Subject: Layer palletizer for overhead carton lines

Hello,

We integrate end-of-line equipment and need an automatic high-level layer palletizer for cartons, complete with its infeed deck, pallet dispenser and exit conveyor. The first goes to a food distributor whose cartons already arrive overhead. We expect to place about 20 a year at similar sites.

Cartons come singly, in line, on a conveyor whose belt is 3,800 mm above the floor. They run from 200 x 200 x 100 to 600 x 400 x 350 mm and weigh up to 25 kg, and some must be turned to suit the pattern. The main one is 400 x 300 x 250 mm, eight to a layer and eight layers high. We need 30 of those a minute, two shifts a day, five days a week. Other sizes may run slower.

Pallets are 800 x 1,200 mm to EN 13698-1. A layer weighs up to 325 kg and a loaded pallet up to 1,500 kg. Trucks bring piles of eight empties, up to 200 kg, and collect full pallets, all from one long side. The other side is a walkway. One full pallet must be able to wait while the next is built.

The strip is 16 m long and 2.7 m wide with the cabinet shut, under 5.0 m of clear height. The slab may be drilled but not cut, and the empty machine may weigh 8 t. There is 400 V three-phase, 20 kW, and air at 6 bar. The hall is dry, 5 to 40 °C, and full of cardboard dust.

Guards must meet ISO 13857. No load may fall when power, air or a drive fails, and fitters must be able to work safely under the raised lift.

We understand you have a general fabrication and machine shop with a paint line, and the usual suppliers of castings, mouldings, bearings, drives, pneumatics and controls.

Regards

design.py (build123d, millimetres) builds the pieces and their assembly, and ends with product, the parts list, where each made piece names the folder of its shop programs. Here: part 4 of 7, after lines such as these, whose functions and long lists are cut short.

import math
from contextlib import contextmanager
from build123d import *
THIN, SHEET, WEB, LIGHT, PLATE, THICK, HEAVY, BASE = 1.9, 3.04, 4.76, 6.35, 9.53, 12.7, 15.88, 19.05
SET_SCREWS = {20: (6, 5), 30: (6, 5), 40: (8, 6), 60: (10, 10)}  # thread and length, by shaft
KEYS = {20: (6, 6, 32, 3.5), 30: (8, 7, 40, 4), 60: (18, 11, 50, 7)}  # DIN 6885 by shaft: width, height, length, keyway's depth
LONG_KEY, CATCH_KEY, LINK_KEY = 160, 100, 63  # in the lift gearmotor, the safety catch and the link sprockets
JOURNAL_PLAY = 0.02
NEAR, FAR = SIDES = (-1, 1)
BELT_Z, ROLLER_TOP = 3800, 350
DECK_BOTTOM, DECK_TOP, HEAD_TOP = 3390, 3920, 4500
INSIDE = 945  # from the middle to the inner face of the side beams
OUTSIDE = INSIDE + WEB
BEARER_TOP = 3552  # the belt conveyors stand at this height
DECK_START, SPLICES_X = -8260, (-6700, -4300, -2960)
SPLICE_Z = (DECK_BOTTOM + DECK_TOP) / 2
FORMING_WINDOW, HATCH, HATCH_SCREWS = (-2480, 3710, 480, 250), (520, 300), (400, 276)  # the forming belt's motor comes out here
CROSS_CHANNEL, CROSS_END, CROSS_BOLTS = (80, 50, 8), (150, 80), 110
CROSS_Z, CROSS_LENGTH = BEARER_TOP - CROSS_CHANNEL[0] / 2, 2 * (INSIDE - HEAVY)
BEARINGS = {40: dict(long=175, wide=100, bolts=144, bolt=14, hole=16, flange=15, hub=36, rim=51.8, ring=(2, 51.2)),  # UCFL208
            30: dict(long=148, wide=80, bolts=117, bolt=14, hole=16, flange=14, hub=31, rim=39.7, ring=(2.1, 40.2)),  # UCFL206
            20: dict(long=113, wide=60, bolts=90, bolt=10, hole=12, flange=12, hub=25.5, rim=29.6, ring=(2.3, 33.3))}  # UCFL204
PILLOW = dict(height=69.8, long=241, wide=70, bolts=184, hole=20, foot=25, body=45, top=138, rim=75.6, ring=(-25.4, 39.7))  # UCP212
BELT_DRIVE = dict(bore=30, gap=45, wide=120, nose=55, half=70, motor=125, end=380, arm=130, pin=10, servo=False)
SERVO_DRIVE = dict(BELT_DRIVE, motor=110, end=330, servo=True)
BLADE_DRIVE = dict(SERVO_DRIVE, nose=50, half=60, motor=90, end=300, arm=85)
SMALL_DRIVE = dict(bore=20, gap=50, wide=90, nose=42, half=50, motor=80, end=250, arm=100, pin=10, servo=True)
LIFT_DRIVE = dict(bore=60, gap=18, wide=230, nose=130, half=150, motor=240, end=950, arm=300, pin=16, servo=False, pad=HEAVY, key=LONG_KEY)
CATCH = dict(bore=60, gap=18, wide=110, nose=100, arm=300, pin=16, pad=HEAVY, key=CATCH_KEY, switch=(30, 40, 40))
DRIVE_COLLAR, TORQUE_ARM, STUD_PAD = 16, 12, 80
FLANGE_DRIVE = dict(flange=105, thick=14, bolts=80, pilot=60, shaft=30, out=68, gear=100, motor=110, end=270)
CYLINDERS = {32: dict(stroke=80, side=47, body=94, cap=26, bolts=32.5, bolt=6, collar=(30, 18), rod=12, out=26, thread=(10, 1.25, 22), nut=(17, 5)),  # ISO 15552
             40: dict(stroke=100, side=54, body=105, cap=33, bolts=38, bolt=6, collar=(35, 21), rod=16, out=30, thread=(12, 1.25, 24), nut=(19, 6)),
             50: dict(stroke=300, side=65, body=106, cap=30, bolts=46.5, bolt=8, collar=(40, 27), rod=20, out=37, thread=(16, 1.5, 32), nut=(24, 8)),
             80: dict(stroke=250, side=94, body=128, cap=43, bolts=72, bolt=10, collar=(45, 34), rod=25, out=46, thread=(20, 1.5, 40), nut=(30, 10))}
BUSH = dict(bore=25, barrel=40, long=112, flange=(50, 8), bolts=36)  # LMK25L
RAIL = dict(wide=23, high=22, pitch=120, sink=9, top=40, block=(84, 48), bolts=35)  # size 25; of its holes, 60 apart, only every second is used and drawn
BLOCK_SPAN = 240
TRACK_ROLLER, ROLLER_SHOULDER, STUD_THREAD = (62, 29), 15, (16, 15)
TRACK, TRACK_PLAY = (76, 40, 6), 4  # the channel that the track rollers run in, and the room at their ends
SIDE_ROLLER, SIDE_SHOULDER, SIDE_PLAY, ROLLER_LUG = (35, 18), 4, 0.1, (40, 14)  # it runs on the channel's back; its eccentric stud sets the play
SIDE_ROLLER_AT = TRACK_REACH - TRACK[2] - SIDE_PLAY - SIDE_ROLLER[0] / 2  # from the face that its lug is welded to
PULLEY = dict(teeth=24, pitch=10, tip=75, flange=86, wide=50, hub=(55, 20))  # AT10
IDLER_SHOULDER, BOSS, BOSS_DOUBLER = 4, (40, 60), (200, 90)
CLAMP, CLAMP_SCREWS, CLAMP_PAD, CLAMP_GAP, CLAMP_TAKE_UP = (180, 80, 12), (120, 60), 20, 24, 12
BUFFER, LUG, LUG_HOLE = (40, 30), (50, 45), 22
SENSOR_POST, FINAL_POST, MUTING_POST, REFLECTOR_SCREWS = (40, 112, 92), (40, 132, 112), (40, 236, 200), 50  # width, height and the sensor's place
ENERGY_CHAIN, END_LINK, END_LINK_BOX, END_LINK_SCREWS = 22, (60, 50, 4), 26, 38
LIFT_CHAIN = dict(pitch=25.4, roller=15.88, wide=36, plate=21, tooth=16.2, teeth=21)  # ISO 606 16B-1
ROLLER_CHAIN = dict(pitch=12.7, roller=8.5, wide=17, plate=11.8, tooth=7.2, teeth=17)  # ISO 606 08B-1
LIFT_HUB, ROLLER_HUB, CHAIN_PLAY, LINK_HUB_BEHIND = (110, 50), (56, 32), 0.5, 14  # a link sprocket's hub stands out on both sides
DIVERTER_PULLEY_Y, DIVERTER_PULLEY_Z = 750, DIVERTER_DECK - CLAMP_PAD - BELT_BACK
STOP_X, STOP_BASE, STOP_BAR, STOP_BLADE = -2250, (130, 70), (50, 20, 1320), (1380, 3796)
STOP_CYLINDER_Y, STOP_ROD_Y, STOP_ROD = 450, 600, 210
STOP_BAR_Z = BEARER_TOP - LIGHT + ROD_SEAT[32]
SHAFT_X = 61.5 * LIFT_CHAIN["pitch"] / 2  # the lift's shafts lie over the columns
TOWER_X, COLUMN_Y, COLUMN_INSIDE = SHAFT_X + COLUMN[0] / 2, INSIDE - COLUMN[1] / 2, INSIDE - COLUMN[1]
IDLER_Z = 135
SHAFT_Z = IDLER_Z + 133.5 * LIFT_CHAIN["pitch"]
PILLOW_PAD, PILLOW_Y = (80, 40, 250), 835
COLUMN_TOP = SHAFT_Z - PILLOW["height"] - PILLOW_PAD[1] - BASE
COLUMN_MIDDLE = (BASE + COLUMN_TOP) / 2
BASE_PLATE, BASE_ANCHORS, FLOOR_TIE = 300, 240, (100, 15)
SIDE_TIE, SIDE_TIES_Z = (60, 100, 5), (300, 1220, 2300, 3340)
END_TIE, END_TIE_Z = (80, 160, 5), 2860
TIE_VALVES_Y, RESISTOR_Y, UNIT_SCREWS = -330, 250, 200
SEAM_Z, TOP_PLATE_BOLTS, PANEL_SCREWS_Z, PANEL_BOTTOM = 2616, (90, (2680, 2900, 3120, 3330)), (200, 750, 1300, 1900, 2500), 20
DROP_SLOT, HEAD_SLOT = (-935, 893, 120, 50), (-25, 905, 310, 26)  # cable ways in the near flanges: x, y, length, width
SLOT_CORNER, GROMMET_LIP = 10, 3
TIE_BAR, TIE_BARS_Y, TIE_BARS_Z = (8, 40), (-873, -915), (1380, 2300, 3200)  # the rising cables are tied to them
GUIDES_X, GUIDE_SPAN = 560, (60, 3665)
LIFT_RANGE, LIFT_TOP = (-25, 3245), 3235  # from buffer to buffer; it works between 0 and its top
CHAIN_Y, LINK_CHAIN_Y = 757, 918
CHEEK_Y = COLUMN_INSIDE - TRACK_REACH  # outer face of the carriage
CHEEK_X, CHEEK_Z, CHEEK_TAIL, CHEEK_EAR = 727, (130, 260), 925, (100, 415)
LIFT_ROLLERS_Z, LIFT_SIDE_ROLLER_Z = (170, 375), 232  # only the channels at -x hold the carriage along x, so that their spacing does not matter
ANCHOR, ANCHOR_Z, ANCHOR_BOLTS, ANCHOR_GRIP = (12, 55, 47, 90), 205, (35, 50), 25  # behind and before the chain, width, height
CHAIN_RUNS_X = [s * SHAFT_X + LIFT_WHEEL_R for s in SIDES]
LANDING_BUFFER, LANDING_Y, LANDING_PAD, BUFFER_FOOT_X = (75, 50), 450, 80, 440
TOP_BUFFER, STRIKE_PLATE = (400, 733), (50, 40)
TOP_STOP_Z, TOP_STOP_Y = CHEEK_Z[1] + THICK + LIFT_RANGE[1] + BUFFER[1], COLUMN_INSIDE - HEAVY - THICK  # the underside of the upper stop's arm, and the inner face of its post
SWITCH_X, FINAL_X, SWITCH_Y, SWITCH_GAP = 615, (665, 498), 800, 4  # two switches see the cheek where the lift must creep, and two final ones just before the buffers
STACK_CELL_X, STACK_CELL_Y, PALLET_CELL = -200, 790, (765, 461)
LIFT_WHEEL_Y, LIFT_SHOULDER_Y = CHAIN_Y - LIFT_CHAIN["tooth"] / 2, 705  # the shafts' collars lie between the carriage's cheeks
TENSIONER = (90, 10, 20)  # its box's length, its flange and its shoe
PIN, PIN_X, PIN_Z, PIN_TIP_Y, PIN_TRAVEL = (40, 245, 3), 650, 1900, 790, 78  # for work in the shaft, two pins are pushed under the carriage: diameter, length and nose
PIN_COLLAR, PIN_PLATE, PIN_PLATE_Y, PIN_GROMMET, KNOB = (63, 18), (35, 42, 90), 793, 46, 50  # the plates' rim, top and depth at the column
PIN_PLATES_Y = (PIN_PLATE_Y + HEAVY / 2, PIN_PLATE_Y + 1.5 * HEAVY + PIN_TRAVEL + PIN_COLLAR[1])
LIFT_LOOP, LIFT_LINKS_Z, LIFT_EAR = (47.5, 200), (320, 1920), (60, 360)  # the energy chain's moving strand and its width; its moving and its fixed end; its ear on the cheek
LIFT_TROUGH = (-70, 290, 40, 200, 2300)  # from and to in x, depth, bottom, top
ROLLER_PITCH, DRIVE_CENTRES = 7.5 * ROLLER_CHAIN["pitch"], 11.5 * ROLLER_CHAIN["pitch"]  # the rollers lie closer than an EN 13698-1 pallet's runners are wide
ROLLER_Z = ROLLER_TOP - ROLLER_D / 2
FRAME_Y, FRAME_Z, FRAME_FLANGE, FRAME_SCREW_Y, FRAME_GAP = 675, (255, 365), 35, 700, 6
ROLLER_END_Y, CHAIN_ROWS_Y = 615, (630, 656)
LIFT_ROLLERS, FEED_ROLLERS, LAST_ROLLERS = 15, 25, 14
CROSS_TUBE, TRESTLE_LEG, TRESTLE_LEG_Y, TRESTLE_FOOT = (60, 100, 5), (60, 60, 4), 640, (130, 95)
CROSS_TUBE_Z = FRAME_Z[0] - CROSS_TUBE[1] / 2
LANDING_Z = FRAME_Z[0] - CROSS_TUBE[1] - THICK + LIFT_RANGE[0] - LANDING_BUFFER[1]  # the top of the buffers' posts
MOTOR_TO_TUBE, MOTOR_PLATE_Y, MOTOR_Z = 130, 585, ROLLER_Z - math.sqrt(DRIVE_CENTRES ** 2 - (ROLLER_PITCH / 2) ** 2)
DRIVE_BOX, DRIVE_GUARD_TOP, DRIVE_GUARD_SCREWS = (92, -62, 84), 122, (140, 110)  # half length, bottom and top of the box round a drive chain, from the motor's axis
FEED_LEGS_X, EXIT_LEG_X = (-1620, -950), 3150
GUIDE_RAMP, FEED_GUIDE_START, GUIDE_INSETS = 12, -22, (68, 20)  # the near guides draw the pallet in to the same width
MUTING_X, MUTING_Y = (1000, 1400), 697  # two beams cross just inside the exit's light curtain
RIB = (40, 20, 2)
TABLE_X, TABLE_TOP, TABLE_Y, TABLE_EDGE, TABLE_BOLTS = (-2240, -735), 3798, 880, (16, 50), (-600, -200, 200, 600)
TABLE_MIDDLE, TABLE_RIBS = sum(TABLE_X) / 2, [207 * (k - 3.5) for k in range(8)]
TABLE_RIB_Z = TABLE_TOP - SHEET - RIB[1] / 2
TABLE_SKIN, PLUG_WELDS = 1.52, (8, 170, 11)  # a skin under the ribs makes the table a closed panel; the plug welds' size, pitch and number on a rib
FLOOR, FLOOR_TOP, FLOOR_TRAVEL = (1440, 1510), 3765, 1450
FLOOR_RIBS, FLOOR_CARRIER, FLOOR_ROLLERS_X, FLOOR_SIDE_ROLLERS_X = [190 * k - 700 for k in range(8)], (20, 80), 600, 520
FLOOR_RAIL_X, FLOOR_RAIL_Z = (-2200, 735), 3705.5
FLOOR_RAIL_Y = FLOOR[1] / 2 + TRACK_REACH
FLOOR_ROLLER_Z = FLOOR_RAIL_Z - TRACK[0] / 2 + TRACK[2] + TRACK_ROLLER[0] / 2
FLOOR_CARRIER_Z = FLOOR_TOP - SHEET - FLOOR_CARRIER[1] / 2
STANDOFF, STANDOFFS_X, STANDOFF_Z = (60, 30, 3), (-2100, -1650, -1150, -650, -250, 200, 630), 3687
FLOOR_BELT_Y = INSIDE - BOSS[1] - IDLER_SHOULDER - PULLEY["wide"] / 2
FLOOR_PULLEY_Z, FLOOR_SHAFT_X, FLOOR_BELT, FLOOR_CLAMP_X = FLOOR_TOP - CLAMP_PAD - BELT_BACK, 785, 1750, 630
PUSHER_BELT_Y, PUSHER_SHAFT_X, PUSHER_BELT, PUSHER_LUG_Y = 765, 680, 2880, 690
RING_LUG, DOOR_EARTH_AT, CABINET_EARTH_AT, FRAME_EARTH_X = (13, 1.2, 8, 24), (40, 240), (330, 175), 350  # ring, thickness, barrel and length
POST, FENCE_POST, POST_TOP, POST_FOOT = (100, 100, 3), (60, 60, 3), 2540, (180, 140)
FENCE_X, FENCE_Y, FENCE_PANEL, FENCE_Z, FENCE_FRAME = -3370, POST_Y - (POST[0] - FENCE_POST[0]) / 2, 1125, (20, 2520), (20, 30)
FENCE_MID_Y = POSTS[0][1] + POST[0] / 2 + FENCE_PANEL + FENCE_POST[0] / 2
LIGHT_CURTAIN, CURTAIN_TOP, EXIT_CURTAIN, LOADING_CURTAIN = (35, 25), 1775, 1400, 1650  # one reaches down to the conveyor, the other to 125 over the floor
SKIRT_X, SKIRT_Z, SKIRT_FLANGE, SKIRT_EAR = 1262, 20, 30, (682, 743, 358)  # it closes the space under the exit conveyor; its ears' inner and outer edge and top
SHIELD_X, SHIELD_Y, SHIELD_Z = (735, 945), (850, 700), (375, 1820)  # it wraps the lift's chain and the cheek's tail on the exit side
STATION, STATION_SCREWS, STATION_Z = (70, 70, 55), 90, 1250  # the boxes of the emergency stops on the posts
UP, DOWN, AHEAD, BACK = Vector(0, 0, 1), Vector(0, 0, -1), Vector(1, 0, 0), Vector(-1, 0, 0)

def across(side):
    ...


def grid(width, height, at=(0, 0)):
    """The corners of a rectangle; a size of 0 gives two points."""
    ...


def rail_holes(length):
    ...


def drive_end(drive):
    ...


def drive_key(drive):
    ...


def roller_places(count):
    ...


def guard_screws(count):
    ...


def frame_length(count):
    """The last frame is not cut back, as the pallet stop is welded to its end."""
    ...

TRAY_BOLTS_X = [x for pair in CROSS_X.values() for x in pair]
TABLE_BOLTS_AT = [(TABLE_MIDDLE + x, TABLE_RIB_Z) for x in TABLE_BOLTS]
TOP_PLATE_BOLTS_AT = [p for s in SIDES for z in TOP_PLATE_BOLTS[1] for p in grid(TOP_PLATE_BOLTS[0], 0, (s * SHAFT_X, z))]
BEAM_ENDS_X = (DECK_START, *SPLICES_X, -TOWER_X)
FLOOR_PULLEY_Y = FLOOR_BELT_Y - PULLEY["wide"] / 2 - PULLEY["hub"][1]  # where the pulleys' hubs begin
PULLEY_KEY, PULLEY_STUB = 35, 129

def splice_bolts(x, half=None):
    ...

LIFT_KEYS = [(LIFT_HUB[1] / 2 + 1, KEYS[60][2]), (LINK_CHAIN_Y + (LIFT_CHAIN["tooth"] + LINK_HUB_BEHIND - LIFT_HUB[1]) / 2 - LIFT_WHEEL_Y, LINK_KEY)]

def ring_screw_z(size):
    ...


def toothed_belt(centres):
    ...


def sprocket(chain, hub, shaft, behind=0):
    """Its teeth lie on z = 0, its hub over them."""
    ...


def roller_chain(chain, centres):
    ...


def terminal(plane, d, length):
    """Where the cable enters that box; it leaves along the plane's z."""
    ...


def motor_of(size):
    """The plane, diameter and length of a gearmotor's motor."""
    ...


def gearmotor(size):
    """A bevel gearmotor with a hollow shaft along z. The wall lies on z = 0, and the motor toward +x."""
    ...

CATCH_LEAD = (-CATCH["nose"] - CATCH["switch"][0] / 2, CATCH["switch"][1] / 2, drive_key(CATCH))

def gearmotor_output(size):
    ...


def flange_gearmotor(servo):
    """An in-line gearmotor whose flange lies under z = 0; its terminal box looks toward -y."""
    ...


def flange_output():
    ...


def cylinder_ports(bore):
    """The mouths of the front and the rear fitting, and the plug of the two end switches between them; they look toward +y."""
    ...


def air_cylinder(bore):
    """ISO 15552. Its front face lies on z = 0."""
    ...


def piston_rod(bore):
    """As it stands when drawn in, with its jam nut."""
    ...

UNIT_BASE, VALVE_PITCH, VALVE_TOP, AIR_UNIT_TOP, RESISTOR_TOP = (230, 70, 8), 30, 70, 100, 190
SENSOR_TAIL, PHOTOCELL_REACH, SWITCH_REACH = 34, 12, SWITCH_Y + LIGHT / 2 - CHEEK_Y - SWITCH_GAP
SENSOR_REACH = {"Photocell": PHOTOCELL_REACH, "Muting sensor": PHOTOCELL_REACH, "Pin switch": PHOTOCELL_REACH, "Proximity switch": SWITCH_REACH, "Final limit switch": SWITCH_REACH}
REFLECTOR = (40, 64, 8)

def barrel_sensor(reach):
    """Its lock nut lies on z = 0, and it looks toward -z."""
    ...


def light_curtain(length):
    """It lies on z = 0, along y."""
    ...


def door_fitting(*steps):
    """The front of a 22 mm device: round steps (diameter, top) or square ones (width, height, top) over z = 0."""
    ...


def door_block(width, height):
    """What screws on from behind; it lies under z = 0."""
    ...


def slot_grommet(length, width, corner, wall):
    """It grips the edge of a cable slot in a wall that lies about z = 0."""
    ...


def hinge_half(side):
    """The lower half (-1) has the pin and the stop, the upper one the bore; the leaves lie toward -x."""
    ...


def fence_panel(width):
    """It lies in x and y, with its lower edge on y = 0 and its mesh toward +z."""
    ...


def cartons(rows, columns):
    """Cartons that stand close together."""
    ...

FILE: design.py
def make_diverter_belt():
    return toothed_belt(2 * DIVERTER_PULLEY_Y)


def make_floor_belt():
    return toothed_belt(FLOOR_BELT)


def make_pusher_belt():
    return toothed_belt(PUSHER_BELT)


def make_lift_sprocket():
    return sprocket(LIFT_CHAIN, LIFT_HUB, 60)


def make_link_sprocket():
    return sprocket(LIFT_CHAIN, LIFT_HUB, 60, LINK_HUB_BEHIND)


def make_roller_sprocket():
    return sprocket(ROLLER_CHAIN, ROLLER_HUB, 30)


def make_lift_chain():
    return roller_chain(LIFT_CHAIN, SHAFT_Z - IDLER_Z)


def make_link_chain():
    return roller_chain(LIFT_CHAIN, 2 * SHAFT_X)


def make_roller_chain():
    return roller_chain(ROLLER_CHAIN, ROLLER_PITCH)


def make_drive_chain():
    return roller_chain(ROLLER_CHAIN, DRIVE_CENTRES)


def make_belt_gearmotor():
    return gearmotor(BELT_DRIVE)


def make_belt_gearmotor_output():
    return gearmotor_output(BELT_DRIVE)


def make_servo_gearmotor():
    return gearmotor(SERVO_DRIVE)


def make_servo_gearmotor_output():
    return gearmotor_output(SERVO_DRIVE)


def make_blade_gearmotor():
    return gearmotor(BLADE_DRIVE)


def make_blade_gearmotor_output():
    return gearmotor_output(BLADE_DRIVE)


def make_small_servo_gearmotor():
    return gearmotor(SMALL_DRIVE)


def make_small_servo_gearmotor_output():
    return gearmotor_output(SMALL_DRIVE)


def make_lift_gearmotor():
    return gearmotor(LIFT_DRIVE)


def make_lift_gearmotor_output():
    return gearmotor_output(LIFT_DRIVE)


def make_roller_gearmotor():
    return flange_gearmotor(servo=False)


def make_roller_gearmotor_output():
    return flange_output()


def make_diverter_gearmotor():
    return flange_gearmotor(servo=True)


def make_diverter_gearmotor_output():
    return flange_output()


def make_cylinder_32():
    return air_cylinder(32)


def make_cylinder_40():
    return air_cylinder(40)


def make_cylinder_50():
    return air_cylinder(50)


def make_cylinder_80():
    return air_cylinder(80)


def make_piston_rod_32():
    return piston_rod(32)


def make_piston_rod_40():
    return piston_rod(40)


def make_piston_rod_50():
    return piston_rod(50)


def make_piston_rod_80():
    return piston_rod(80)


def make_photocell():
    return barrel_sensor(PHOTOCELL_REACH)


def make_proximity_switch():
    return barrel_sensor(SWITCH_REACH)


def make_exit_curtain():
    return light_curtain(EXIT_CURTAIN)


def make_loading_curtain():
    return light_curtain(LOADING_CURTAIN)


def make_touch_screen():
    return door_fitting((140, 116, 14))


def make_stop_button():
    return door_fitting((30, 14), (40, 28))


def make_isolator_handle():
    return door_fitting((64, 64, 8), (14, 54, 32))


def make_push_button():
    return door_fitting((30, 9), (24, 11))


def make_screen_module():
    return door_block(118, 98)


def make_contact_block():
    return door_block(30, 42)


def make_isolator():
    return door_block(70, 80)


def make_drop_grommet():
    return slot_grommet(*DROP_SLOT[2:], SLOT_CORNER, WEB)


def make_head_grommet():
    return slot_grommet(*HEAD_SLOT[2:], SLOT_CORNER, WEB)


def make_hinge_pin_half():
    return hinge_half(-1)


def make_hinge_eye_half():
    return hinge_half(1)


def make_fence_panel():
    return fence_panel(FENCE_PANEL)


def make_short_fence_panel():
    return fence_panel(FENCE_Y - FENCE_MID_Y - FENCE_POST[0])


def make_carton():
    return cartons(1, 1)


def make_carton_row():
    return cartons(1, 4)


def make_carton_layer():
    return cartons(2, 4)


# ======================================================================================== how the layout is written down
# Each call below places a copy, gives it to the body in hand, and adds its step to the order of assembly.
PLACES, BODIES, LEADS, UNITS = {}, {"frame": []}, {}, {}
JOINS, JOINTS, LOOPS, COUPLES, STOPS, DRIVES, MOUNTED, ORDER, GROUPS = [], [], [], [], [], [], [], [], []
STEPS_IN_HAND, BODY_IN_HAND = [ORDER], ["frame"]


def listed(vector):
    return [round(c, 4) + 0.0 for c in Vector(vector)]


def at(point, z=UP, x=None, y=None):
    """A place whose z, and whose x or y, point as given."""
    if x is None:
        x = Vector(y).cross(Vector(z)) if y is not None else AHEAD if abs(Vector(z).X) < 0.5 else across(FAR)
    return Location(Plane(Vector(point), x_dir=x, z_dir=z))


def xz(point):
    return at(point, across(NEAR), AHEAD)


def yz(point):
    return at(point, AHEAD, across(FAR))


def outward(point, side):
    return at(point, y=across(side))


def flat_at(point, side):
    """A flat piece that is turned over for the near side."""
    return at(point, UP * side, AHEAD)


def axle(point, side):
    return at(point, across(side), y=UP)


def axis_of(place):
    return Plane(place).z_dir


def points_of(place, points, z=0):
    return [(place * Pos(*p, z)).position for p in points]


def copy(kind, place, body=None):
    PLACES.setdefault(kind, []).append(place)
    name = f"{kind}-{len(PLACES[kind])}"
    BODIES.setdefault(body or BODY_IN_HAND[-1], []).append(name)
    return name


def step(names, way=None, travel=200, then=(), **words):
    """The way in, told from the place outward: so far along way, and then by further moves."""
    if then:
        words["path"] = [listed(move) for move in (way * travel, *then)]
    elif way is not None:
        words.update({"from": listed(way), "travel": travel})
    STEPS_IN_HAND[-1].append({"put": list(names), **words})
    return names


def put(kind, place, way=None, travel=200, body=None, then=()):
    return step([copy(kind, place, body)], way, travel, then)[0]


def weld(kind, place, way, *onto, travel=200):
    name = put(kind, place, way, travel)
    JOINS.extend([name, other, "weld"] for other in onto)
    return name


def wind(kind, place):
    return step([copy(kind, place)], in_place="threaded")[0]


def screws(kind, points, way, travel=None, then=()):
    """Bolts, screws or nuts that bear on the points given and come from one side."""
    travel = travel or (int(kind.split("x")[1]) + 2 if "x" in kind else 20)
    return step([copy(kind, at(p, way)) for p in points], way, travel, then)


def bolts_and_nuts(kind, points, way, grip, bolts_then=(), nuts_then=()):
    screws(kind, points, way, then=bolts_then)
    screws("Nut " + kind.split()[-1].split("x")[0], [Vector(p) - way * grip for p in points], -way, then=nuts_then)


@contextmanager
def group(name, way=None, travel=300, **words):
    """What is built aside, and then put in as one."""
    GROUPS.append(name)
    if GROUPS.count(name) > 1:
        name = f"{name} {GROUPS.count(name)}"
    STEPS_IN_HAND.append([])
    yield
    steps = STEPS_IN_HAND.pop()
    STEPS_IN_HAND[-1].append({"group": name, "steps": steps})
    step(["@" + name], way, travel, **words)


@contextmanager
def moving(body):
    BODY_IN_HAND.append(body)
    yield
    BODY_IN_HAND.pop()


def joint(kind, name, point, axis, span=None, **words):
    JOINTS.append({"name": name, "type": kind, "on": BODY_IN_HAND[-1], "moves": name, "at": listed(point), "axis": listed(axis), **({"range": list(span)} if span else {}), **words})
    return name


def stop(name, value, *between):
    STOPS.append({"joint": name, "at": value, "between": list(between)})


def drive(name, parts, rated, peak, speed, brake=False):
    DRIVES.append({"joint": name, "by": list(parts), "rated": round(rated), "peak": round(peak), "speed": round(speed), "brake": brake})


def lead(name, place, point):
    """Notes where a cable or a hose ends."""
    LEADS[name] = (place * Pos(point)).position


# ---- fitting bought units
RATINGS = {"Belt gearmotor": (65, 130, 900), "Servo gearmotor": (66, 190, 1800), "Small servo gearmotor": (4.8, 14, 4500),  # N m rated and peak, degrees a second
           "Lift gearmotor": (1750, 3000, 234), "Roller gearmotor": (115, 200, 258), "Diverter gearmotor": (22, 65, 1800), "Blade gearmotor": (88, 200, 450)}
GEARMOTORS = {"Belt gearmotor": BELT_DRIVE, "Servo gearmotor": SERVO_DRIVE, "Blade gearmotor": BLADE_DRIVE, "Small servo gearmotor": SMALL_DRIVE, "Lift gearmotor": LIFT_DRIVE, "Safety catch": CATCH}
BELT_RATIO = 360 / (PULLEY["teeth"] * PULLEY["pitch"])  # degrees a millimetre
LIFT_RATIO = 360 / (LIFT_CHAIN["teeth"] * LIFT_CHAIN["pitch"])
AIR_BAR = 6


def motor_drive(name, parts, ratio=None, brake=False):
    """The ratio, in degrees a millimetre, is that of a slide's belt, chain or spindle."""
    rated, peak, speed = RATINGS[parts[0].rsplit("-", 1)[0]]
    lever = 1000 * math.radians(ratio) if ratio else 1
    drive(name, parts, rated * lever, peak * lever, speed / (ratio or 1), brake)


def air_drive(name, parts, bore, count, speed):
    force = count * AIR_BAR / 10 * math.pi * bore ** 2 / 4
    drive(name, parts, 0.85 * force, force, speed)


def lock(shaft, place, z, body):
    d, length = SET_SCREWS[shaft]
    seat = place * at(((shaft - JOURNAL_PLAY) / 2 + length, 0, z), AHEAD)
    put(f"Set screw M{d}x{length}", seat, axis_of(seat), 25, body)


def key(shaft, place, z, body, length=None):
    width, height, usual, _ = KEYS[shaft]
    put(f"Key {width}x{height}x{length or usual}", place * Pos(0, 0, z), UP, 12, body)


def flange_unit(shaft, place, turns, way, travel=60, lying=False):
    """Slides a flange bearing onto a shaft, and gives the seats of its bolts on its flange."""
    size, housing = BEARINGS[shaft], place * Rot(0, 0, 90 if lying else 0)
    step([copy(f"Flange bearing {shaft}", housing), copy(f"Bearing ring {shaft}", place, turns)], way, travel)
    lock(shaft, place, ring_screw_z(size), turns)
    return points_of(housing, grid(0, size["bolts"]), size["flange"])


def hollow_gearmotor(kind, name, point, side, arm, turns, way, travel):
    """Keys a gearmotor onto a shaft. It stands off the wall toward side; gives its parts and the seat of its torque arm's bolt."""
    size, shaft, place = GEARMOTORS[kind], axle(point, side), at(point, across(side), y=arm)
    key(size["bore"], shaft, drive_key(size), turns, size.get("key"))
    parts = step([copy(kind, place), copy(kind + " output", shaft, turns)], way, travel)
    lock(size["bore"], shaft, drive_end(size) - DRIVE_COLLAR / 2, turns)
    lead(name, place, CATCH_LEAD if size is CATCH else terminal(*motor_of(size)))
    return parts, points_of(place, [(0, size["arm"])], size["gap"] + TORQUE_ARM)


def flanged_gearmotor(kind, name, place, turns):
    parts = step([copy(kind, place), copy(kind + " output", place, turns)], -axis_of(place), FLANGE_DRIVE["out"] + 5)
    screws("Bolt M8x20", points_of(place, grid(FLANGE_DRIVE["bolts"], FLANGE_DRIVE["bolts"]), PLATE), axis_of(place))
    lead(name, place, terminal(*motor_of(FLANGE_DRIVE)))
    return parts


def keyed_pulley(place, turns, travel):
    key(30, place, PULLEY_KEY, turns)
    pulley = put("Drive pulley", place, axis_of(place), travel, turns)
    lock(30, place, PULLEY["hub"][1] / 2, turns)
    return pulley


def idler(kind, name, place, axis, then=()):
    """A wheel on a stud, which turns with a belt or a chain."""
    joint("hinge", name, place.position, axis)
    return step([copy(kind + " stud", place), copy(kind, place, name)], axis_of(place), STUD_THREAD[1] + 3, then)[1]


def track_roller(place):
    return step([copy("Track roller stud", place), copy("Track roller", place)], axis_of(place), STUD_THREAD[1] + 5)[1]


def roller_lug(kind, point, out, axis, onto):
    """Welds on the lug of a side roller that lies over the point, in the middle of a channel; gives the roller's seat."""
    place = at(Vector(point) - axis * (SIDE_SHOULDER + SIDE_ROLLER[1] / 2), axis, y=out)
    weld(kind, place, out, onto, travel=60)
    return place * Pos(0, SIDE_ROLLER_AT, 0)


def side_rollers(seats):
    for place in seats:
        step([copy("Side roller stud", place), copy("Side roller", place)], axis_of(place), STUD_THREAD[1] + 5)


def belted(follows, drives, follower, driver, belt, **words):
    COUPLES.append({"follows": follows, "drive": drives, "between": [follower, driver], "belt": belt, **words})


def belt_clamp(place, then=(), screws_then=()):
    clamp = put("Belt clamp", place, axis_of(place), 15, then=then)
    screws("Socket screw M6x25", points_of(place, grid(*CLAMP_SCREWS), CLAMP[2]), axis_of(place), then=screws_then)
    return clamp


def rail(kind, place, length, carriages):
    """A profile rail with two blocks for each carriage, given as {body: its place along the rail}."""
    blocks = {body: [copy("Rail block", place * Pos(x, 0, 0), body) for x, _ in grid(BLOCK_SPAN, 0, (middle, 0))] for body, middle in carriages.items()}
    step([copy(kind, place), *sum(blocks.values(), [])], axis_of(place), 60)
    screws("Socket screw M6x20", points_of(place, [(x, 0) for x in rail_holes(length)], RAIL["high"] - RAIL["sink"]), axis_of(place), 32)
    return blocks


def buffer(place):
    return put("Buffer", place, axis_of(place), 14)


def cylinder(bore, name, place, rod_body, plate, screw, out=0):
    """Screws an air cylinder behind a plate; its rod stands so far out."""
    size = CYLINDERS[bore]
    parts = step([copy(f"Cylinder {bore}", place), copy(f"Piston rod {bore}", place * Pos(0, 0, out), rod_body)], -axis_of(place), size["out"] + size["thread"][2] + out + 5)
    screws(screw, points_of(place, grid(size["bolts"], size["bolts"]), plate), axis_of(place))
    for end, port in zip(("front", "rear", "switches"), cylinder_ports(bore)):
        lead(f"{name} {end}", place, port)
    return parts


def bush(place):
    put("Guide bush", place, axis_of(place), BUSH["long"])
    screws("Socket screw M5x16", points_of(place, grid(BUSH["bolts"], BUSH["bolts"]), BUSH["flange"][1]), axis_of(place))


def grommet(kind, point, way, wall):
    JOINS.append([put(kind, Pos(point), way, 20), wall, "snap"])


def earth_point(name, place, sheet=0):
    """A ring lug on bare metal: screwed to a tapped wall, or through a sheet of that thickness with a nut."""
    way = axis_of(place)
    put("Ring lug", place, way, 30)
    if sheet:
        bolts_and_nuts("Panel screw M6x12", [place.position - way * sheet], -way, sheet + RING_LUG[1])
    else:
        screws("Panel screw M6x12", [place.position + way * RING_LUG[1]], way)
    lead(name, place, (0, -RING_LUG[3], RING_LUG[2] / 2 + 0.2))


def sensor(kind, name, point, way):
    """It is screwed in from that way, and looks the other."""
    place = at(point, way, y=UP if abs(way.Z) < 0.5 else AHEAD)
    put(kind, place, way, round(SENSOR_REACH[kind]) + 3)
    lead(name, place, (0, 0, SENSOR_TAIL))
    lead(name + " bend", place, (0, 0, SENSOR_TAIL + 30))


def small_unit(kind, place):
    put(kind, place, axis_of(place), 30)
    screws("Socket screw M6x16", points_of(place, grid(UNIT_SCREWS, 0), UNIT_BASE[2]), axis_of(place))
    return place


def stop_station(name, point, way, sheet=0):
    """An emergency stop in its box: screwed to a tapped wall, or through a sheet of that thickness with nuts."""
    place = at(point, way, y=UP)
    seats = points_of(place, grid(0, STATION_SCREWS), 3)
    put("Stop box", place, way, 30)
    if sheet:
        bolts_and_nuts("Socket screw M6x16", seats, way, 3 + sheet)
    else:
        screws("Panel screw M6x12", seats, way)
    put("Stop button", place * Pos(0, 0, STATION[2]), way, 30)
    for end, x in (("", -20), (" onward", 20)):
        lead(name + end, place, (x, -STATION[1] / 2, 12))


def end_link(name, pad):
    """Screws an energy chain's end onto the pad that lies at that place."""
    place = pad * Pos(0, 0, THICK)
    put("End link", place, axis_of(place), 10)
    screws("Socket screw M5x16", points_of(place, grid(0, END_LINK_SCREWS), END_LINK[2]), axis_of(place))
    lead(name, place, (0, 0, END_LINK_BOX / 2))


def shaft_weldment(name, kind, x, z, middle, stubs, way=None, travel=300):
    """A pipe along y with a stub welded into each end; stubs is {side: (kind, its shoulder's distance from the middle)}."""
    with moving(name), group(name + " weldment", way, travel):
        tube = put(kind, xz((x, middle, z)))
        for side, (stub, shoulder) in stubs.items():
            weld(stub, axle((x, side * shoulder, z), side), across(side), tube)


# ======================================================================================== layout: pallet conveyors
def trestle(x, frames_of=None):
    """A cross tube on two legs."""
    beam = put("Trestle beam", xz((x, 0, CROSS_TUBE_Z))) if frames_of is None else weld("Trestle beam", xz((x, 0, CROSS_TUBE_Z)), DOWN, *frames_of)
    for side in SIDES:
        leg = weld("Trestle leg", Pos(x, side * TRESTLE_LEG_Y, (CROSS_TUBE_Z - CROSS_TUBE[1] / 2 + PLATE) / 2), DOWN, beam)
        MOUNTED.append(weld("Small foot", Pos(x, side * TRESTLE_LEG_Y, PLATE / 2), DOWN, leg))
    return beam


class Zone:
    """One length of roller conveyor, with its motor under the two rollers at one end."""

    def __init__(self, name, middle, count, size, end, photocell_x=None, guide=None):
        self.name, self.middle, self.count, self.size, self.end, self.photocell_x, self.guide = name, middle, count, size, end, photocell_x, guide
        self.rollers_x = [middle + x for x in roller_places(count)][::-end]
        self.motor_x = self.rollers_x[0] - end * ROLLER_PITCH / 2
        self.tube_x = self.motor_x - end * MOTOR_TO_TUBE
        self.post = Vector(photocell_x or 0, 10 - FRAME_SCREW_Y, FRAME_Z[1] + (LIGHT if guide else 0))
        self.frames = []

    def weld_frames(self, *tubes):
        kind = (self.size + " roller frame").strip().capitalize()
        self.frames = [weld(kind, outward((self.middle, side * FRAME_Y, ROLLER_Z), side), UP, *tubes) for side in SIDES]
        if self.photocell_x and not self.guide:
            weld("Sensor post", xz(self.post), UP, self.frames[0])

    def weld_motor_plate(self, tube):
        weld("Roller motor plate", axle((self.motor_x, MOTOR_PLATE_Y + PLATE / 2, MOTOR_Z), self.end), AHEAD * self.end, tube, travel=50)

    def fit_drive(self):
        driver = joint("hinge", self.name, (self.motor_x, MOTOR_PLATE_Y, MOTOR_Z), across(FAR))
        motor_drive(driver, flanged_gearmotor("Roller gearmotor", self.name, axle((self.motor_x, MOTOR_PLATE_Y, MOTOR_Z), FAR), driver), brake=True)
        seat = axle((self.motor_x, CHAIN_ROWS_Y[0] - ROLLER_CHAIN["tooth"] / 2, MOTOR_Z), FAR)
        wheel = put("Roller sprocket", seat, across(FAR), 36, driver)
        lock(30, seat, ROLLER_HUB[1] - 12, driver)
        before = Vector(self.motor_x, 0, MOTOR_Z)
        for k, x in enumerate(self.rollers_x):
            centre = Vector(x, 0, ROLLER_Z)
            name = joint("hinge", f"{self.name} roller {k + 1}", centre, across(FAR))
            roller = step([copy("Roller axle", axle(centre, FAR)), copy("Pallet roller", axle(centre, FAR), name)], UP, 120)[1]
            chain = wind("Roller chain" if k else "Drive chain", at((before + centre) / 2 + across(CHAIN_ROWS_Y[k % 2]), across(FAR), centre - before))
            belted(name, driver, roller, wheel, chain, ratio=1)
            driver, wheel, before = name, roller, centre
        for side in SIDES:
            screws("Thread lock bolt M10x20", [(x, side * (FRAME_Y + SHEET), ROLLER_Z) for x in self.rollers_x], across(side))

    def fit(self, muting=False):
        self.fit_drive()
        box = axle((self.motor_x, FRAME_Y + SHEET + THIN, MOTOR_Z), NEAR)
        put("Drive guard", box, DOWN if self is LIFT_ZONE else across(FAR), DRIVE_GUARD_TOP)
        screws("Panel screw M6x12", points_of(box, grid(DRIVE_GUARD_SCREWS[0], 0, (0, DRIVE_GUARD_SCREWS[1]))), across(FAR))
        kind, place = (self.size + " chain guard").strip().capitalize(), Pos(self.middle, FRAME_Y, FRAME_Z[1])
        if muting:
            muting_beams(kind, place)
        else:
            put(kind, place, UP)
        screws("Panel screw M6x12", [(self.middle + x, FRAME_SCREW_Y, FRAME_Z[1] + THIN) for x in guard_screws(self.count)], UP)
        if self.guide:
            (kind, start), place = self.guide, Pos(self.middle, -FRAME_Y, FRAME_Z[1])
            if self.photocell_x:
                with group("pallet guide", UP):
                    weld("Sensor post", xz(self.post), UP, put(kind, place))
            else:
                put(kind, place, UP)
            screws("Panel screw M6x12", [(self.middle + x, -FRAME_SCREW_Y, FRAME_Z[1] + LIGHT) for x in guard_screws(self.count) if x > start], UP)
        if self.photocell_x:
            sensor("Photocell", self.name + " photocell", self.post + Vector(0, -LIGHT / 2, SENSOR_POST[2]), across(NEAR))


def muting_places(side):
    """The posts' feet on one side; each faces its partner across the conveyor."""
    level = FRAME_Z[1] + (THIN if side == FAR else 0)
    return [at((here, side * MUTING_Y, level), Vector(there - here, -2 * side * MUTING_Y, 0), y=UP) for here, there in (MUTING_X, MUTING_X[::-1])]


def muting_beams(guard_kind, guard_place):
    """Only a load that comes from the lift breaks both beams at once, and holds them until it is through the curtain."""
    with group("chain guard with posts", UP):
        guard = put(guard_kind, guard_place)
        for place in muting_places(FAR):
            weld("Muting post", place, UP, guard)
    for k, (near, far) in enumerate(zip(muting_places(NEAR), muting_places(FAR))):
        sensor("Muting sensor", f"muting sensor {k + 1}", (near * Pos(0, MUTING_POST[2], -LIGHT / 2)).position, -axis_of(near))
        seat = far * Pos(0, MUTING_POST[2], LIGHT / 2)
        put("Reflector", seat, axis_of(seat), 30)
        screws("Socket screw M5x16", points_of(seat, grid(0, REFLECTOR_SCREWS), REFLECTOR[2]), axis_of(seat))


LIFT_ZONE_END = LIFT_ROLLERS * ROLLER_PITCH / 2
FEED_ZONE = Zone("pallet feed", -LIFT_ZONE_END - FEED_ROLLERS * ROLLER_PITCH / 2, FEED_ROLLERS, "feed", -1, -1100, ("Feed pallet guide", FEED_GUIDE_START))
LIFT_ZONE = Zone("lift rollers", 0, LIFT_ROLLERS, "", -1, guide=("Lift pallet guide", -LIFT_ZONE_END))
EXIT_ZONE = Zone("pallet exit", 2 * LIFT_ZONE_END, LIFT_ROLLERS, "", -1, 1900)
LAST_ZONE = Zone("pallet pick-up", 3 * LIFT_ZONE_END + LAST_ROLLERS * ROLLER_PITCH / 2, LAST_ROLLERS, "short", 1, 3400)


def feed_conveyor():
    with group("feed conveyor", BACK, 400):
        with group("feed frame"):
            first = trestle(FEED_ZONE.tube_x)
            FEED_ZONE.weld_motor_plate(first)
            FEED_ZONE.weld_frames(first)
            for x in FEED_LEGS_X:
                trestle(x, FEED_ZONE.frames)
        FEED_ZONE.fit()


def exit_conveyor():
    with group("exit conveyor", AHEAD, 400):
        with group("exit frame"):
            first = trestle(EXIT_ZONE.tube_x)
            EXIT_ZONE.weld_motor_plate(first)
            EXIT_ZONE.weld_frames(first)
            weld("Exit skirt", Pos(SKIRT_X, 0, SKIRT_Z), DOWN, *EXIT_ZONE.frames)
            for place in muting_places(NEAR):
                weld("Muting post", place, UP, EXIT_ZONE.frames[0])
            LAST_ZONE.weld_frames(trestle(3 * LIFT_ZONE_END, EXIT_ZONE.frames))
            trestle(EXIT_LEG_X, LAST_ZONE.frames)
            LAST_ZONE.weld_motor_plate(weld("Trestle beam", xz((LAST_ZONE.tube_x, 0, CROSS_TUBE_Z)), DOWN, *LAST_ZONE.frames))
            weld("Pallet stop", Pos(LAST_ZONE.middle + frame_length(LAST_ROLLERS) / 2, 0, FRAME_Z[0]), AHEAD, *LAST_ZONE.frames)
        EXIT_ZONE.fit(muting=True)
        LAST_ZONE.fit()


# ======================================================================================== layout: tower and lift
CREEP_SWITCHES = (("lower lift switch", 0, DOWN), ("upper lift switch", -1, UP))
FINAL_SWITCHES = {"lower final switch": ("Sensor post", SENSOR_POST, Vector(FINAL_X[0], -SWITCH_Y, BASE)),
                  "upper final switch": ("Final switch post", FINAL_POST, Vector(FINAL_X[1], -SWITCH_Y, SIDE_TIES_Z[-1] + SIDE_TIE[1] / 2))}
PALLET_POST = at((TRACK[0] / 2 - GUIDES_X, -PALLET_CELL[0], PALLET_CELL[1]), across(NEAR), y=AHEAD)
FIXED_LIFT_PAD = at((sum(LIFT_LOOP), THIN - COLUMN_INSIDE, LIFT_LINKS_Z[1]), across(FAR), UP)
TENSIONER_PLATE = axle((0, COLUMN_INSIDE + SIDE_TIE[0] + HEAVY, SIDE_TIES_Z[-1]), FAR)
PINS = {NEAR: "near locking pin", FAR: "far locking pin"}


def pin_post(side):
    """It lies on both plates of a locking pin; its switch sees the collar while the pin is drawn out."""
    return at((-side * PIN_X, side * (PIN_PLATES_Y[1] - HEAVY / 2 - PIN_COLLAR[1] / 2 - 2 - SENSOR_POST[2]), PIN_Z + PIN_PLATE[1] + LIGHT / 2), y=across(side))

def locking_pin(side, plates):
    name, out = PINS[side], across(side)
    seat = at((-side * PIN_X, side * (PIN_PLATES_Y[1] - (HEAVY + PIN_COLLAR[1]) / 2), PIN_Z), out, AHEAD * side)
    collar = put("Pin collar", seat, AHEAD * side, 80, name)
    UNITS[name] = put("Locking pin", at((-side * PIN_X, side * (PIN_TIP_Y + PIN[1]), PIN_Z), -out), out, PIN[1], name)
    lock(PIN[0], seat, 0, name)
    stop(name, PIN_TRAVEL, collar, plates[0])
    stop(name, 0, collar, plates[1])
    sensor("Pin switch", name, (pin_post(side) * Pos(0, SENSOR_POST[2], LIGHT / 2)).position, UP)


def tower_frame():
    with group("tower frame"):
        columns, bases, pin_plates = {}, {}, {}
        for side in SIDES:
            with group("tower side", across(side) if side == FAR else None):
                for end in SIDES:
                    x, y = end * SHAFT_X, side * COLUMN_Y
                    column = columns[side, end] = weld("Column", outward((x, y, COLUMN_MIDDLE), side), AHEAD if end > 0 else None, *(ties if end > 0 else ()))
                    bases[side, end] = weld("Base plate", Pos(x, y, BASE / 2), DOWN, column)
                    cap = weld("Column cap", Pos(x, y, COLUMN_TOP + BASE / 2), UP, column)
                    weld("Pillow pad", yz((x, side * PILLOW_Y, COLUMN_TOP + BASE + PILLOW_PAD[1] / 2)), UP, cap)
                    weld("Stud pad", xz((x, side * (COLUMN_INSIDE - HEAVY / 2), IDLER_Z)), across(-side), column)
                    if end < 0:
                        ties = [weld("Cabinet tie" if side == NEAR and z in SIDE_TIES_Z[:2] else "Side tie", yz((0, side * (COLUMN_INSIDE + SIDE_TIE[0] / 2), z)), AHEAD, column) for z in SIDE_TIES_Z]
                guides = [weld("Lift guide", outward((end * GUIDES_X, side * COLUMN_INSIDE, sum(GUIDE_SPAN) / 2), -side), across(-side), *ties) for end in SIDES]
                weld("Cross end plate", xz((TOP_BUFFER[0], side * (COLUMN_INSIDE - HEAVY / 2), SIDE_TIES_Z[-1])), across(-side), ties[-1])
                weld("Chain shield", at((TOWER_X, side * SHIELD_Y[0], sum(SHIELD_Z) / 2), UP * side, AHEAD), AHEAD, columns[side, 1], travel=300)
                pin_plates[side] = [weld("Pin plate", axle((-side * PIN_X, side * y, PIN_Z), side), AHEAD * side, columns[side, -side], travel=100) for y in PIN_PLATES_Y]
                weld("Sensor post", pin_post(side), UP, *pin_plates[side])
                if side == FAR:
                    weld("Cross end plate", TENSIONER_PLATE * Pos(0, 0, -HEAVY / 2), across(FAR), ties[-1])
                    continue
                for y in TIE_BARS_Y:
                    for z in TIE_BARS_Z:
                        weld("Cable tie bar", yz((0, y, z)), across(NEAR), *(columns[side, end] for end in SIDES))
                for _, level, way in CREEP_SWITCHES:
                    weld("Sensor lug", at(Vector(SWITCH_X, -SWITCH_Y, SIDE_TIES_Z[level]) + way * SIDE_TIE[1] / 2, across(NEAR), y=way), way, ties[level], travel=20)
                for (kind, _, foot), onto in zip(FINAL_SWITCHES.values(), (bases[side, 1], ties[-1])):
                    weld(kind, xz(foot), UP, onto, travel=20)
                weld("Sensor post", PALLET_POST, AHEAD, guides[0], travel=50)
                guide = weld("Lift trough", at((sum(LIFT_TROUGH[:2]) / 2, -COLUMN_INSIDE, sum(LIFT_TROUGH[3:]) / 2), across(FAR), UP), across(FAR), *ties[:3])
                weld("Link pad", FIXED_LIFT_PAD, across(FAR), guide)
        weld("End tie", xz((-SHAFT_X, 0, END_TIE_Z)), BACK, *(columns[side, -1] for side in SIDES))
        for end in SIDES:
            tie = weld("Floor tie", xz((end * SHAFT_X, 0, FLOOR_TIE[1] / 2)), AHEAD * end, *(bases[side, end] for side in SIDES))
            for side in SIDES:
                foot = weld("Buffer foot", yz((end * (SHAFT_X - FLOOR_TIE[0] / 2 + BUFFER_FOOT_X) / 2, side * LANDING_Y, FLOOR_TIE[1] / 2)), UP, tie)
                weld("Buffer post", Pos(-end * LIFT_ZONE.tube_x, side * LANDING_Y, LANDING_Z), UP, foot)
    MOUNTED.extend(bases.values())
    earth_point("tower earth", at((FRAME_EARTH_X, -COLUMN_INSIDE - SIDE_TIE[0] / 2, SIDE_TIES_Z[0] - SIDE_TIE[1] / 2), DOWN, y=BACK))
    for name, level, way in CREEP_SWITCHES:
        sensor("Proximity switch", name, Vector(SWITCH_X, -SWITCH_Y - LIGHT / 2, SIDE_TIES_Z[level]) + way * (SIDE_TIE[1] / 2 + LUG_HOLE), across(NEAR))
    for name, (_, post, foot) in FINAL_SWITCHES.items():
        sensor("Final limit switch", name, foot + Vector(0, -LIGHT / 2, post[2]), across(NEAR))
    sensor("Photocell", "pallet photocell", (PALLET_POST * Pos(0, SENSOR_POST[2], LIGHT / 2)).position, across(NEAR))
    end_link("lift chain's fixed end", FIXED_LIFT_PAD)
    for side in SIDES:
        locking_pin(side, pin_plates[side])
    for kind, y in (("Valve island", TIE_VALVES_Y), ("Brake resistor", RESISTOR_Y)):
        UNITS[kind] = small_unit(kind, at((-SHAFT_X, y, END_TIE_Z + END_TIE[1] / 2), x=across(FAR)))


def lift_carriage():
    """Gives the pieces that meet the lower and the upper buffers, and the chains' anchors."""
    moving_pad = at((LIFT_LOOP[0], -CHEEK_Y, LIFT_LINKS_Z[0]), across(NEAR), UP)
    with moving("lift"), group("lift carriage", UP, 3700):
        with group("carriage frame"):
            near = put("Lift cheek", xz((0, HEAVY / 2 - CHEEK_Y, 0)))
            tubes = {x: weld("Cross tube", xz((x, 0, CROSS_TUBE_Z)), across(FAR), near) for x in (LIFT_ZONE.tube_x, 0, -LIFT_ZONE.tube_x)}
            cheeks = {NEAR: near, FAR: weld("Lift cheek", xz((0, CHEEK_Y - HEAVY / 2, 0)), across(FAR), *tubes.values())}
            LIFT_ZONE.weld_motor_plate(tubes[LIFT_ZONE.tube_x])
            LIFT_ZONE.weld_frames(*tubes.values())
            pads = [weld("Landing pad", Pos(x, side * LANDING_Y, CROSS_TUBE_Z - (CROSS_TUBE[1] + THICK) / 2), DOWN, tube) for x, tube in tubes.items() if x for side in SIDES]
            strikes = [weld("Strike plate", Pos(TOP_BUFFER[0], side * TOP_BUFFER[1], CHEEK_Z[1] + THICK / 2), UP, cheek) for side, cheek in cheeks.items()]
            seats = [roller_lug("Roller lug", (end * GUIDES_X, side * CHEEK_Y, LIFT_SIDE_ROLLER_Z), across(side), BACK * end, cheek) for side, cheek in cheeks.items() for end in SIDES]
            weld("Link pad", moving_pad, across(NEAR), near)
        LIFT_ZONE.fit()
        side_rollers(seats)
        end_link("lift chain's moving end", moving_pad)
        anchors = {}
        for side in SIDES:
            for end, x in zip(SIDES, CHAIN_RUNS_X):
                place = at((x, side * CHEEK_Y, ANCHOR_Z), across(side), AHEAD)
                anchors[side, end] = put("Chain anchor", place, across(side))
                screws("Socket screw M12x40", points_of(place, grid(0, ANCHOR_BOLTS[1], (ANCHOR_BOLTS[0], 0)), ANCHOR_GRIP), across(side), 70)
            for z in LIFT_ROLLERS_Z:
                track_roller(axle((-GUIDES_X, side * CHEEK_Y, z), side))
    return pads[0], strikes[0], anchors


def top_stop(side):
    """It is bolted on once the carriage is in."""
    x, y = TOP_BUFFER[0], side * TOP_BUFFER[1]
    with group("top stop", across(-side), 100):
        with group("top stop weldment"):
            post = put("Lift stop post", xz((x, side * (TOP_STOP_Y + THICK / 2), SIDE_TIES_Z[-1])))
            weld("Lift stop arm", outward((x, y, TOP_STOP_Z + HEAVY / 2), side), UP, post)
        bumper = buffer(at((x, y, TOP_STOP_Z), DOWN))
    screws("Bolt M12x25", [(px, side * TOP_STOP_Y, z) for px, z in grid(CROSS_BOLTS, 0, (x, SIDE_TIES_Z[-1]))], across(-side), then=[across(-side) * 300, UP * 600])
    return bumper


def lift():
    joint("slide", "lift", (0, 0, ROLLER_TOP), UP, LIFT_RANGE)
    corners = [(side, end) for side in SIDES for end in SIDES]
    buffers = [put("Landing buffer", Pos(-end * LIFT_ZONE.tube_x, side * LANDING_Y, LANDING_Z), UP, 20) for side, end in corners]
    idler_names = {corner: f"lift idler {k + 1}" for k, corner in enumerate(corners)}
    idlers = {(side, end): idler("Idler sprocket", idler_names[side, end], axle((end * SHAFT_X, side * (COLUMN_INSIDE - HEAVY), IDLER_Z), -side), across(NEAR)) for side, end in corners}
    pad, strike, anchors = lift_carriage()
    stop("lift", LIFT_RANGE[0], pad, buffers[0])
    stop("lift", LIFT_RANGE[1], strike, [top_stop(side) for side in SIDES][0])
    shafts, wheels, links = {-1: "lift shaft", 1: "second lift shaft"}, {}, {}
    for end, name in shafts.items():
        x = end * SHAFT_X
        joint("hinge", name, (x, 0, SHAFT_Z), across(NEAR))
        with group(name, UP):
            shaft_weldment(name, "Lift shaft", x, SHAFT_Z, 0, {NEAR: ("Lift stub", LIFT_SHOULDER_Y), FAR: ("Lift drive stub" if end < 0 else "Lift link stub", LIFT_SHOULDER_Y)})
            for side in SIDES:
                seat, pillow = axle((x, side * LIFT_WHEEL_Y, SHAFT_Z), side), axle((x, side * PILLOW_Y, SHAFT_Z), side)
                key(60, seat, LIFT_KEYS[0][0], name)
                wheels[side, end] = put("Lift sprocket", seat, across(side), 480, name)
                lock(60, seat, LIFT_HUB[1] - 12, name)
                step([copy("Pillow block", pillow), copy("Pillow ring", pillow, name)], across(side), 420)
                lock(60, pillow, ring_screw_z(PILLOW), name)
            link = axle((x, LINK_CHAIN_Y + LIFT_CHAIN["tooth"] / 2, SHAFT_Z), NEAR)
            key(60, seat, LIFT_KEYS[1][0], name, LINK_KEY)
            links[end] = put("Link sprocket", link, across(FAR), 350, name)
            lock(60, link, LIFT_HUB[1] - 12, name)
        screws("Bolt M16x50", [(*p, SHAFT_Z - PILLOW["height"] + PILLOW["foot"]) for p in grid(PILLOW["bolts"], 2 * PILLOW_Y, (x, 0))], UP)
    for side, end in corners:
        chain = wind("Lift chain", at((end * SHAFT_X, side * CHAIN_Y, (SHAFT_Z + IDLER_Z) / 2), across(FAR), UP))
        belted(idler_names[side, end], shafts[end], idlers[side, end], wheels[side, end], chain)
        if (side, end) == (FAR, -1):
            belted(shafts[end], "lift", wheels[side, end], anchors[side, end], chain, ratio=LIFT_RATIO)
    belted(shafts[1], shafts[-1], links[1], links[-1], wind("Link chain", xz((0, LINK_CHAIN_Y, SHAFT_Z))))
    put("Chain tensioner", TENSIONER_PLATE, DOWN, 150)
    screws("Bolt M12x25", points_of(TENSIONER_PLATE, grid(CROSS_BOLTS, 0), TENSIONER[1]), across(FAR))
    lead("chain tensioner", TENSIONER_PLATE, (0, -CROSS_END[1] / 2, CROSS_END[1] / 2))


def splice(x, side):
    """The plate goes onto the beam that is there; the next beam is bolted to its other half."""
    put("Splice plate", xz((x, side * (INSIDE - THICK / 2), SPLICE_Z)), BACK)
    web_bolts(splice_bolts(x, 1), side)


def web_bolts(points, side):
    screws("Bolt M12x20", [(x, side * OUTSIDE, z) for x, z in points], across(side))


def tower_side(side):
    """The tower's upper side and the table's beam, welded as one, with the sliding floor's rail."""
    label = "Near" if side == NEAR else "Far"
    with group("upper side", across(side), 600):
        with group("upper side weldment"):
            plate = put(f"{label} top plate", Pos(0, side * INSIDE, SEAM_Z))
            beam = weld(f"{label} table beam", Pos(sum(BEAM_ENDS_X[3:]) / 2, side * INSIDE, SPLICE_Z), BACK, plate)
            doublers = {x: weld("Standoff doubler", xz((x, side * (INSIDE - PLATE / 2), STANDOFF_Z)), across(-side), beam if x < -TOWER_X else plate) for x in STANDOFFS_X}
            standoffs = [weld("Rail standoff", xz((x, side * (INSIDE - PLATE + FLOOR_RAIL_Y) / 2, STANDOFF_Z)), across(-side), pad) for x, pad in doublers.items()]
            idler_at = axle((FLOOR_SHAFT_X - FLOOR_BELT, side * (INSIDE - BOSS[1]), FLOOR_PULLEY_Z), -side)
            boss = weld("Idler boss", idler_at, across(-side), beam)
            weld("Boss doubler", idler_at * Pos(0, 0, HEAVY / 2 - BOSS[1]), across(-side), beam, boss)
            for end in SIDES if side == FAR else ():
                weld("Stud pad", xz((end * SHAFT_X, OUTSIDE + HEAVY / 2, SHAFT_Z - LIFT_DRIVE["arm"])), across(side), plate)
            channel = weld("Floor rail", at((sum(FLOOR_RAIL_X) / 2, side * FLOOR_RAIL_Y, FLOOR_RAIL_Z), AHEAD, y=across(-side)), across(-side), *standoffs)
            reach, web = FLOOR_ROLLERS_X + TRACK_ROLLER[0] / 2 + BUFFER[1], side * (FLOOR_RAIL_Y - TRACK[2])
            ends = {1: reach, -1: -reach - FLOOR_TRAVEL}
            for end, x in ends.items():
                weld("Lug", at((x + end * THICK / 2, web, FLOOR_RAIL_Z), AHEAD, y=across(-side)), across(-side), channel)
            if side == NEAR:
                weld("Sensor lug", at((STACK_CELL_X, -STACK_CELL_Y, FLOOR_RAIL_Z - TRACK[0] / 2), across(NEAR), y=DOWN), DOWN, channel)
        buffers = {end: buffer(at((x, web - side * LUG_HOLE, FLOOR_RAIL_Z), BACK * end)) for end, x in ends.items()}
        if side == NEAR:
            grommet("Drop grommet", (DROP_SLOT[0], -DROP_SLOT[1], DECK_BOTTOM + WEB / 2), DOWN, beam)
            grommet("Head grommet", (HEAD_SLOT[0], -HEAD_SLOT[1], DECK_TOP - WEB / 2), UP, plate)
            hatch = xz((FORMING_WINDOW[0], -OUTSIDE - THIN / 2, FORMING_WINDOW[1]))
            put("Motor hatch", hatch, across(NEAR))
            screws("Panel screw M6x12", points_of(hatch, grid(*HATCH_SCREWS), THIN / 2), across(NEAR))
            sensor("Photocell", "stack photocell", (STACK_CELL_X, -STACK_CELL_Y - LIGHT / 2, FLOOR_RAIL_Z - TRACK[0] / 2 - LUG_HOLE), across(NEAR))
        wheel = idler("Idler pulley", f"{label.lower()} floor idler", idler_at, across(FAR), [UP * 100, across(-side) * 300])
        splice(SPLICES_X[-1], side)
    screws("Bolt M8x16", [(x, side * OUTSIDE, z) for x, z in TOP_PLATE_BOLTS_AT], across(side))
    return buffers, wheel


def sliding_floor():
    joint("slide", "floor", (0, 0, FLOOR_TOP), AHEAD, (-FLOOR_TRAVEL, 0))
    with moving("floor"), group("sliding floor", across(NEAR), 1900):
        with group("floor weldment"):
            sheet = put("Floor sheet", Pos(0, 0, FLOOR_TOP - SHEET / 2))
            ribs = [weld("Floor rib", xz((x, 0, FLOOR_TOP - SHEET - RIB[1] / 2)), DOWN, sheet) for x in FLOOR_RIBS]
            seats = []
            for side in SIDES:
                carrier = weld("Floor carrier", yz((0, side * (FLOOR[1] - FLOOR_CARRIER[0]) / 2, FLOOR_CARRIER_Z)), DOWN, sheet, *ribs)
                weld("Floor belt arm", outward((FLOOR_CLAMP_X, side * FLOOR_BELT_Y, FLOOR_TOP - CLAMP_PAD / 2), side), across(side), carrier)
                seats += [roller_lug("Floor roller lug", (end * FLOOR_SIDE_ROLLERS_X, side * FLOOR[1] / 2, FLOOR_RAIL_Z), across(side), DOWN, carrier) for end in SIDES]
        side_rollers(seats)
        return {end: [track_roller(axle((end * FLOOR_ROLLERS_X, side * FLOOR[1] / 2, FLOOR_ROLLER_Z), side)) for side in SIDES][0] for end in SIDES}


def floor_drive(idlers):
    name = joint("hinge", "floor shaft", (FLOOR_SHAFT_X, 0, FLOOR_PULLEY_Z), across(FAR))
    pulleys, seats = {}, {}
    with moving("floor"):
        clamps = [belt_clamp(at((FLOOR_CLAMP_X, side * FLOOR_BELT_Y, FLOOR_TOP - CLAMP_PAD), DOWN), [AHEAD * 400], [DOWN * 70, AHEAD * 500]) for side in SIDES]
    with group(name, AHEAD):
        shaft_weldment(name, "Floor shaft", FLOOR_SHAFT_X, FLOOR_PULLEY_Z, 0, {NEAR: ("Pulley stub", FLOOR_PULLEY_Y), FAR: ("Floor drive stub", FLOOR_PULLEY_Y)})
        for side in SIDES:
            pulleys[side] = keyed_pulley(axle((FLOOR_SHAFT_X, side * FLOOR_PULLEY_Y, FLOOR_PULLEY_Z), side), name, 340)
            seats[side] = flange_unit(30, axle((FLOOR_SHAFT_X, side * INSIDE, FLOOR_PULLEY_Z), -side), name, across(side), 240)
    grip = BEARINGS[30]["flange"] + WEB
    for side, label in zip(SIDES, ("near", "far")):
        bolts_and_nuts("Bolt M14x35", [p + across(side) * grip for p in seats[side]], across(side), grip)
        belt = wind("Floor belt", xz((FLOOR_SHAFT_X - FLOOR_BELT / 2, side * FLOOR_BELT_Y, FLOOR_PULLEY_Z)))
        belted(f"{label} floor idler", name, idlers[side], pulleys[side], belt)
    belted(name, "floor", pulleys[FAR], clamps[1], belt, ratio=BELT_RATIO)
    parts, seat = hollow_gearmotor("Servo gearmotor", "floor", (FLOOR_SHAFT_X, OUTSIDE, FLOOR_PULLEY_Z), FAR, UP, name, across(FAR), 200)
    bolts_and_nuts("Bolt M10x75", seat, across(FAR), SERVO_DRIVE["gap"] + TORQUE_ARM + WEB)
    motor_drive("floor", parts, BELT_RATIO, brake=True)


def cross_ends(member, x, z):
    for side in SIDES:
        weld("Cross end plate", xz((x, side * (INSIDE - HEAVY / 2), z)), across(side), member)


def row_stop():
    name = joint("slide", "row stop", (STOP_X, 0, STOP_BAR_Z), UP, (0, CYLINDERS[32]["stroke"]))
    under = BEARER_TOP - LIGHT
    with group(name, across(NEAR), 1900):
        with group("stop base weldment"):
            cross_ends(put("Stop base", Pos(STOP_X, 0, BEARER_TOP)), STOP_X, CROSS_Z)
        for side, label in zip(SIDES, ("near", "far")):
            parts = cylinder(32, f"{label} stop", outward((STOP_X, side * STOP_CYLINDER_Y, under), -side), name, LIGHT, "Socket screw M6x16")
            bush(Pos(STOP_X, side * STOP_ROD_Y, BEARER_TOP))
        with moving(name), group("stop blade", UP):
            with group("stop blade weldment"):
                bar = put("Stop bar", xz((STOP_X, 0, STOP_BAR_Z + STOP_BAR[1] / 2)))
                weld("Stop blade", yz((STOP_X, 0, STOP_BAR_Z + STOP_BAR[1])), UP, bar)
            for side in SIDES:
                put("Stop rod", at((STOP_X, side * STOP_ROD_Y, STOP_BAR_Z), DOWN), DOWN)
                screws("Bolt M10x35", [(STOP_X, side * STOP_ROD_Y, STOP_BAR_Z + STOP_BAR[1])], UP)
    for value in (0, CYLINDERS[32]["stroke"]):
        stop(name, value, *parts[::-1])
    air_drive(name, parts, 32, 2, 300)


def table():
    with group("table", across(NEAR), 1900):
        sheet = put("Table sheet", Pos(TABLE_MIDDLE, 0, TABLE_TOP - SHEET / 2))
        ribs = [weld("Table rib", xz((TABLE_MIDDLE + x, 0, TABLE_RIB_Z)), DOWN, sheet) for x in TABLE_RIBS]
        weld("Table skin", Pos(TABLE_MIDDLE, 0, TABLE_RIB_Z - (RIB[1] + TABLE_SKIN) / 2), DOWN, *ribs)
        for side in SIDES:
            weld("Table edge", yz((TABLE_MIDDLE, side * (INSIDE - TABLE_EDGE[0] / 2), TABLE_RIB_Z)), across(side), *ribs)


def tower():
    tower_frame()
    lift()
    _, far_idler = tower_side(FAR)
    parts, seat = hollow_gearmotor("Lift gearmotor", "lift", (-SHAFT_X, OUTSIDE, SHAFT_Z), FAR, DOWN, "lift shaft", across(FAR), 300)
    screws("Bolt M16x30", seat, across(FAR))
    motor_drive("lift", parts, LIFT_RATIO, brake=True)
    _, seat = hollow_gearmotor("Safety catch", "safety catch", (SHAFT_X, OUTSIDE, SHAFT_Z), FAR, DOWN, "second lift shaft", across(FAR), 200)
    screws("Bolt M16x30", seat, across(FAR))
    rollers = sliding_floor()
    row_stop()
    table()
    bolts = [*TABLE_BOLTS_AT, *grid(CROSS_BOLTS, 0, (STOP_X, CROSS_Z))]
    web_bolts(bolts, FAR)
    cross_member(TRAY_BOLTS_X[-1])
    buffers, near_idler = tower_side(NEAR)
    web_bolts([*bolts, *grid(CROSS_BOLTS, 0, (TRAY_BOLTS_X[-1], CROSS_Z))], NEAR)
    stop("floor", 0, rollers[1], buffers[1])
    stop("floor", -FLOOR_TRAVEL, rollers[-1], buffers[-1])
    floor_drive({NEAR: near_idler, FAR: far_idler})
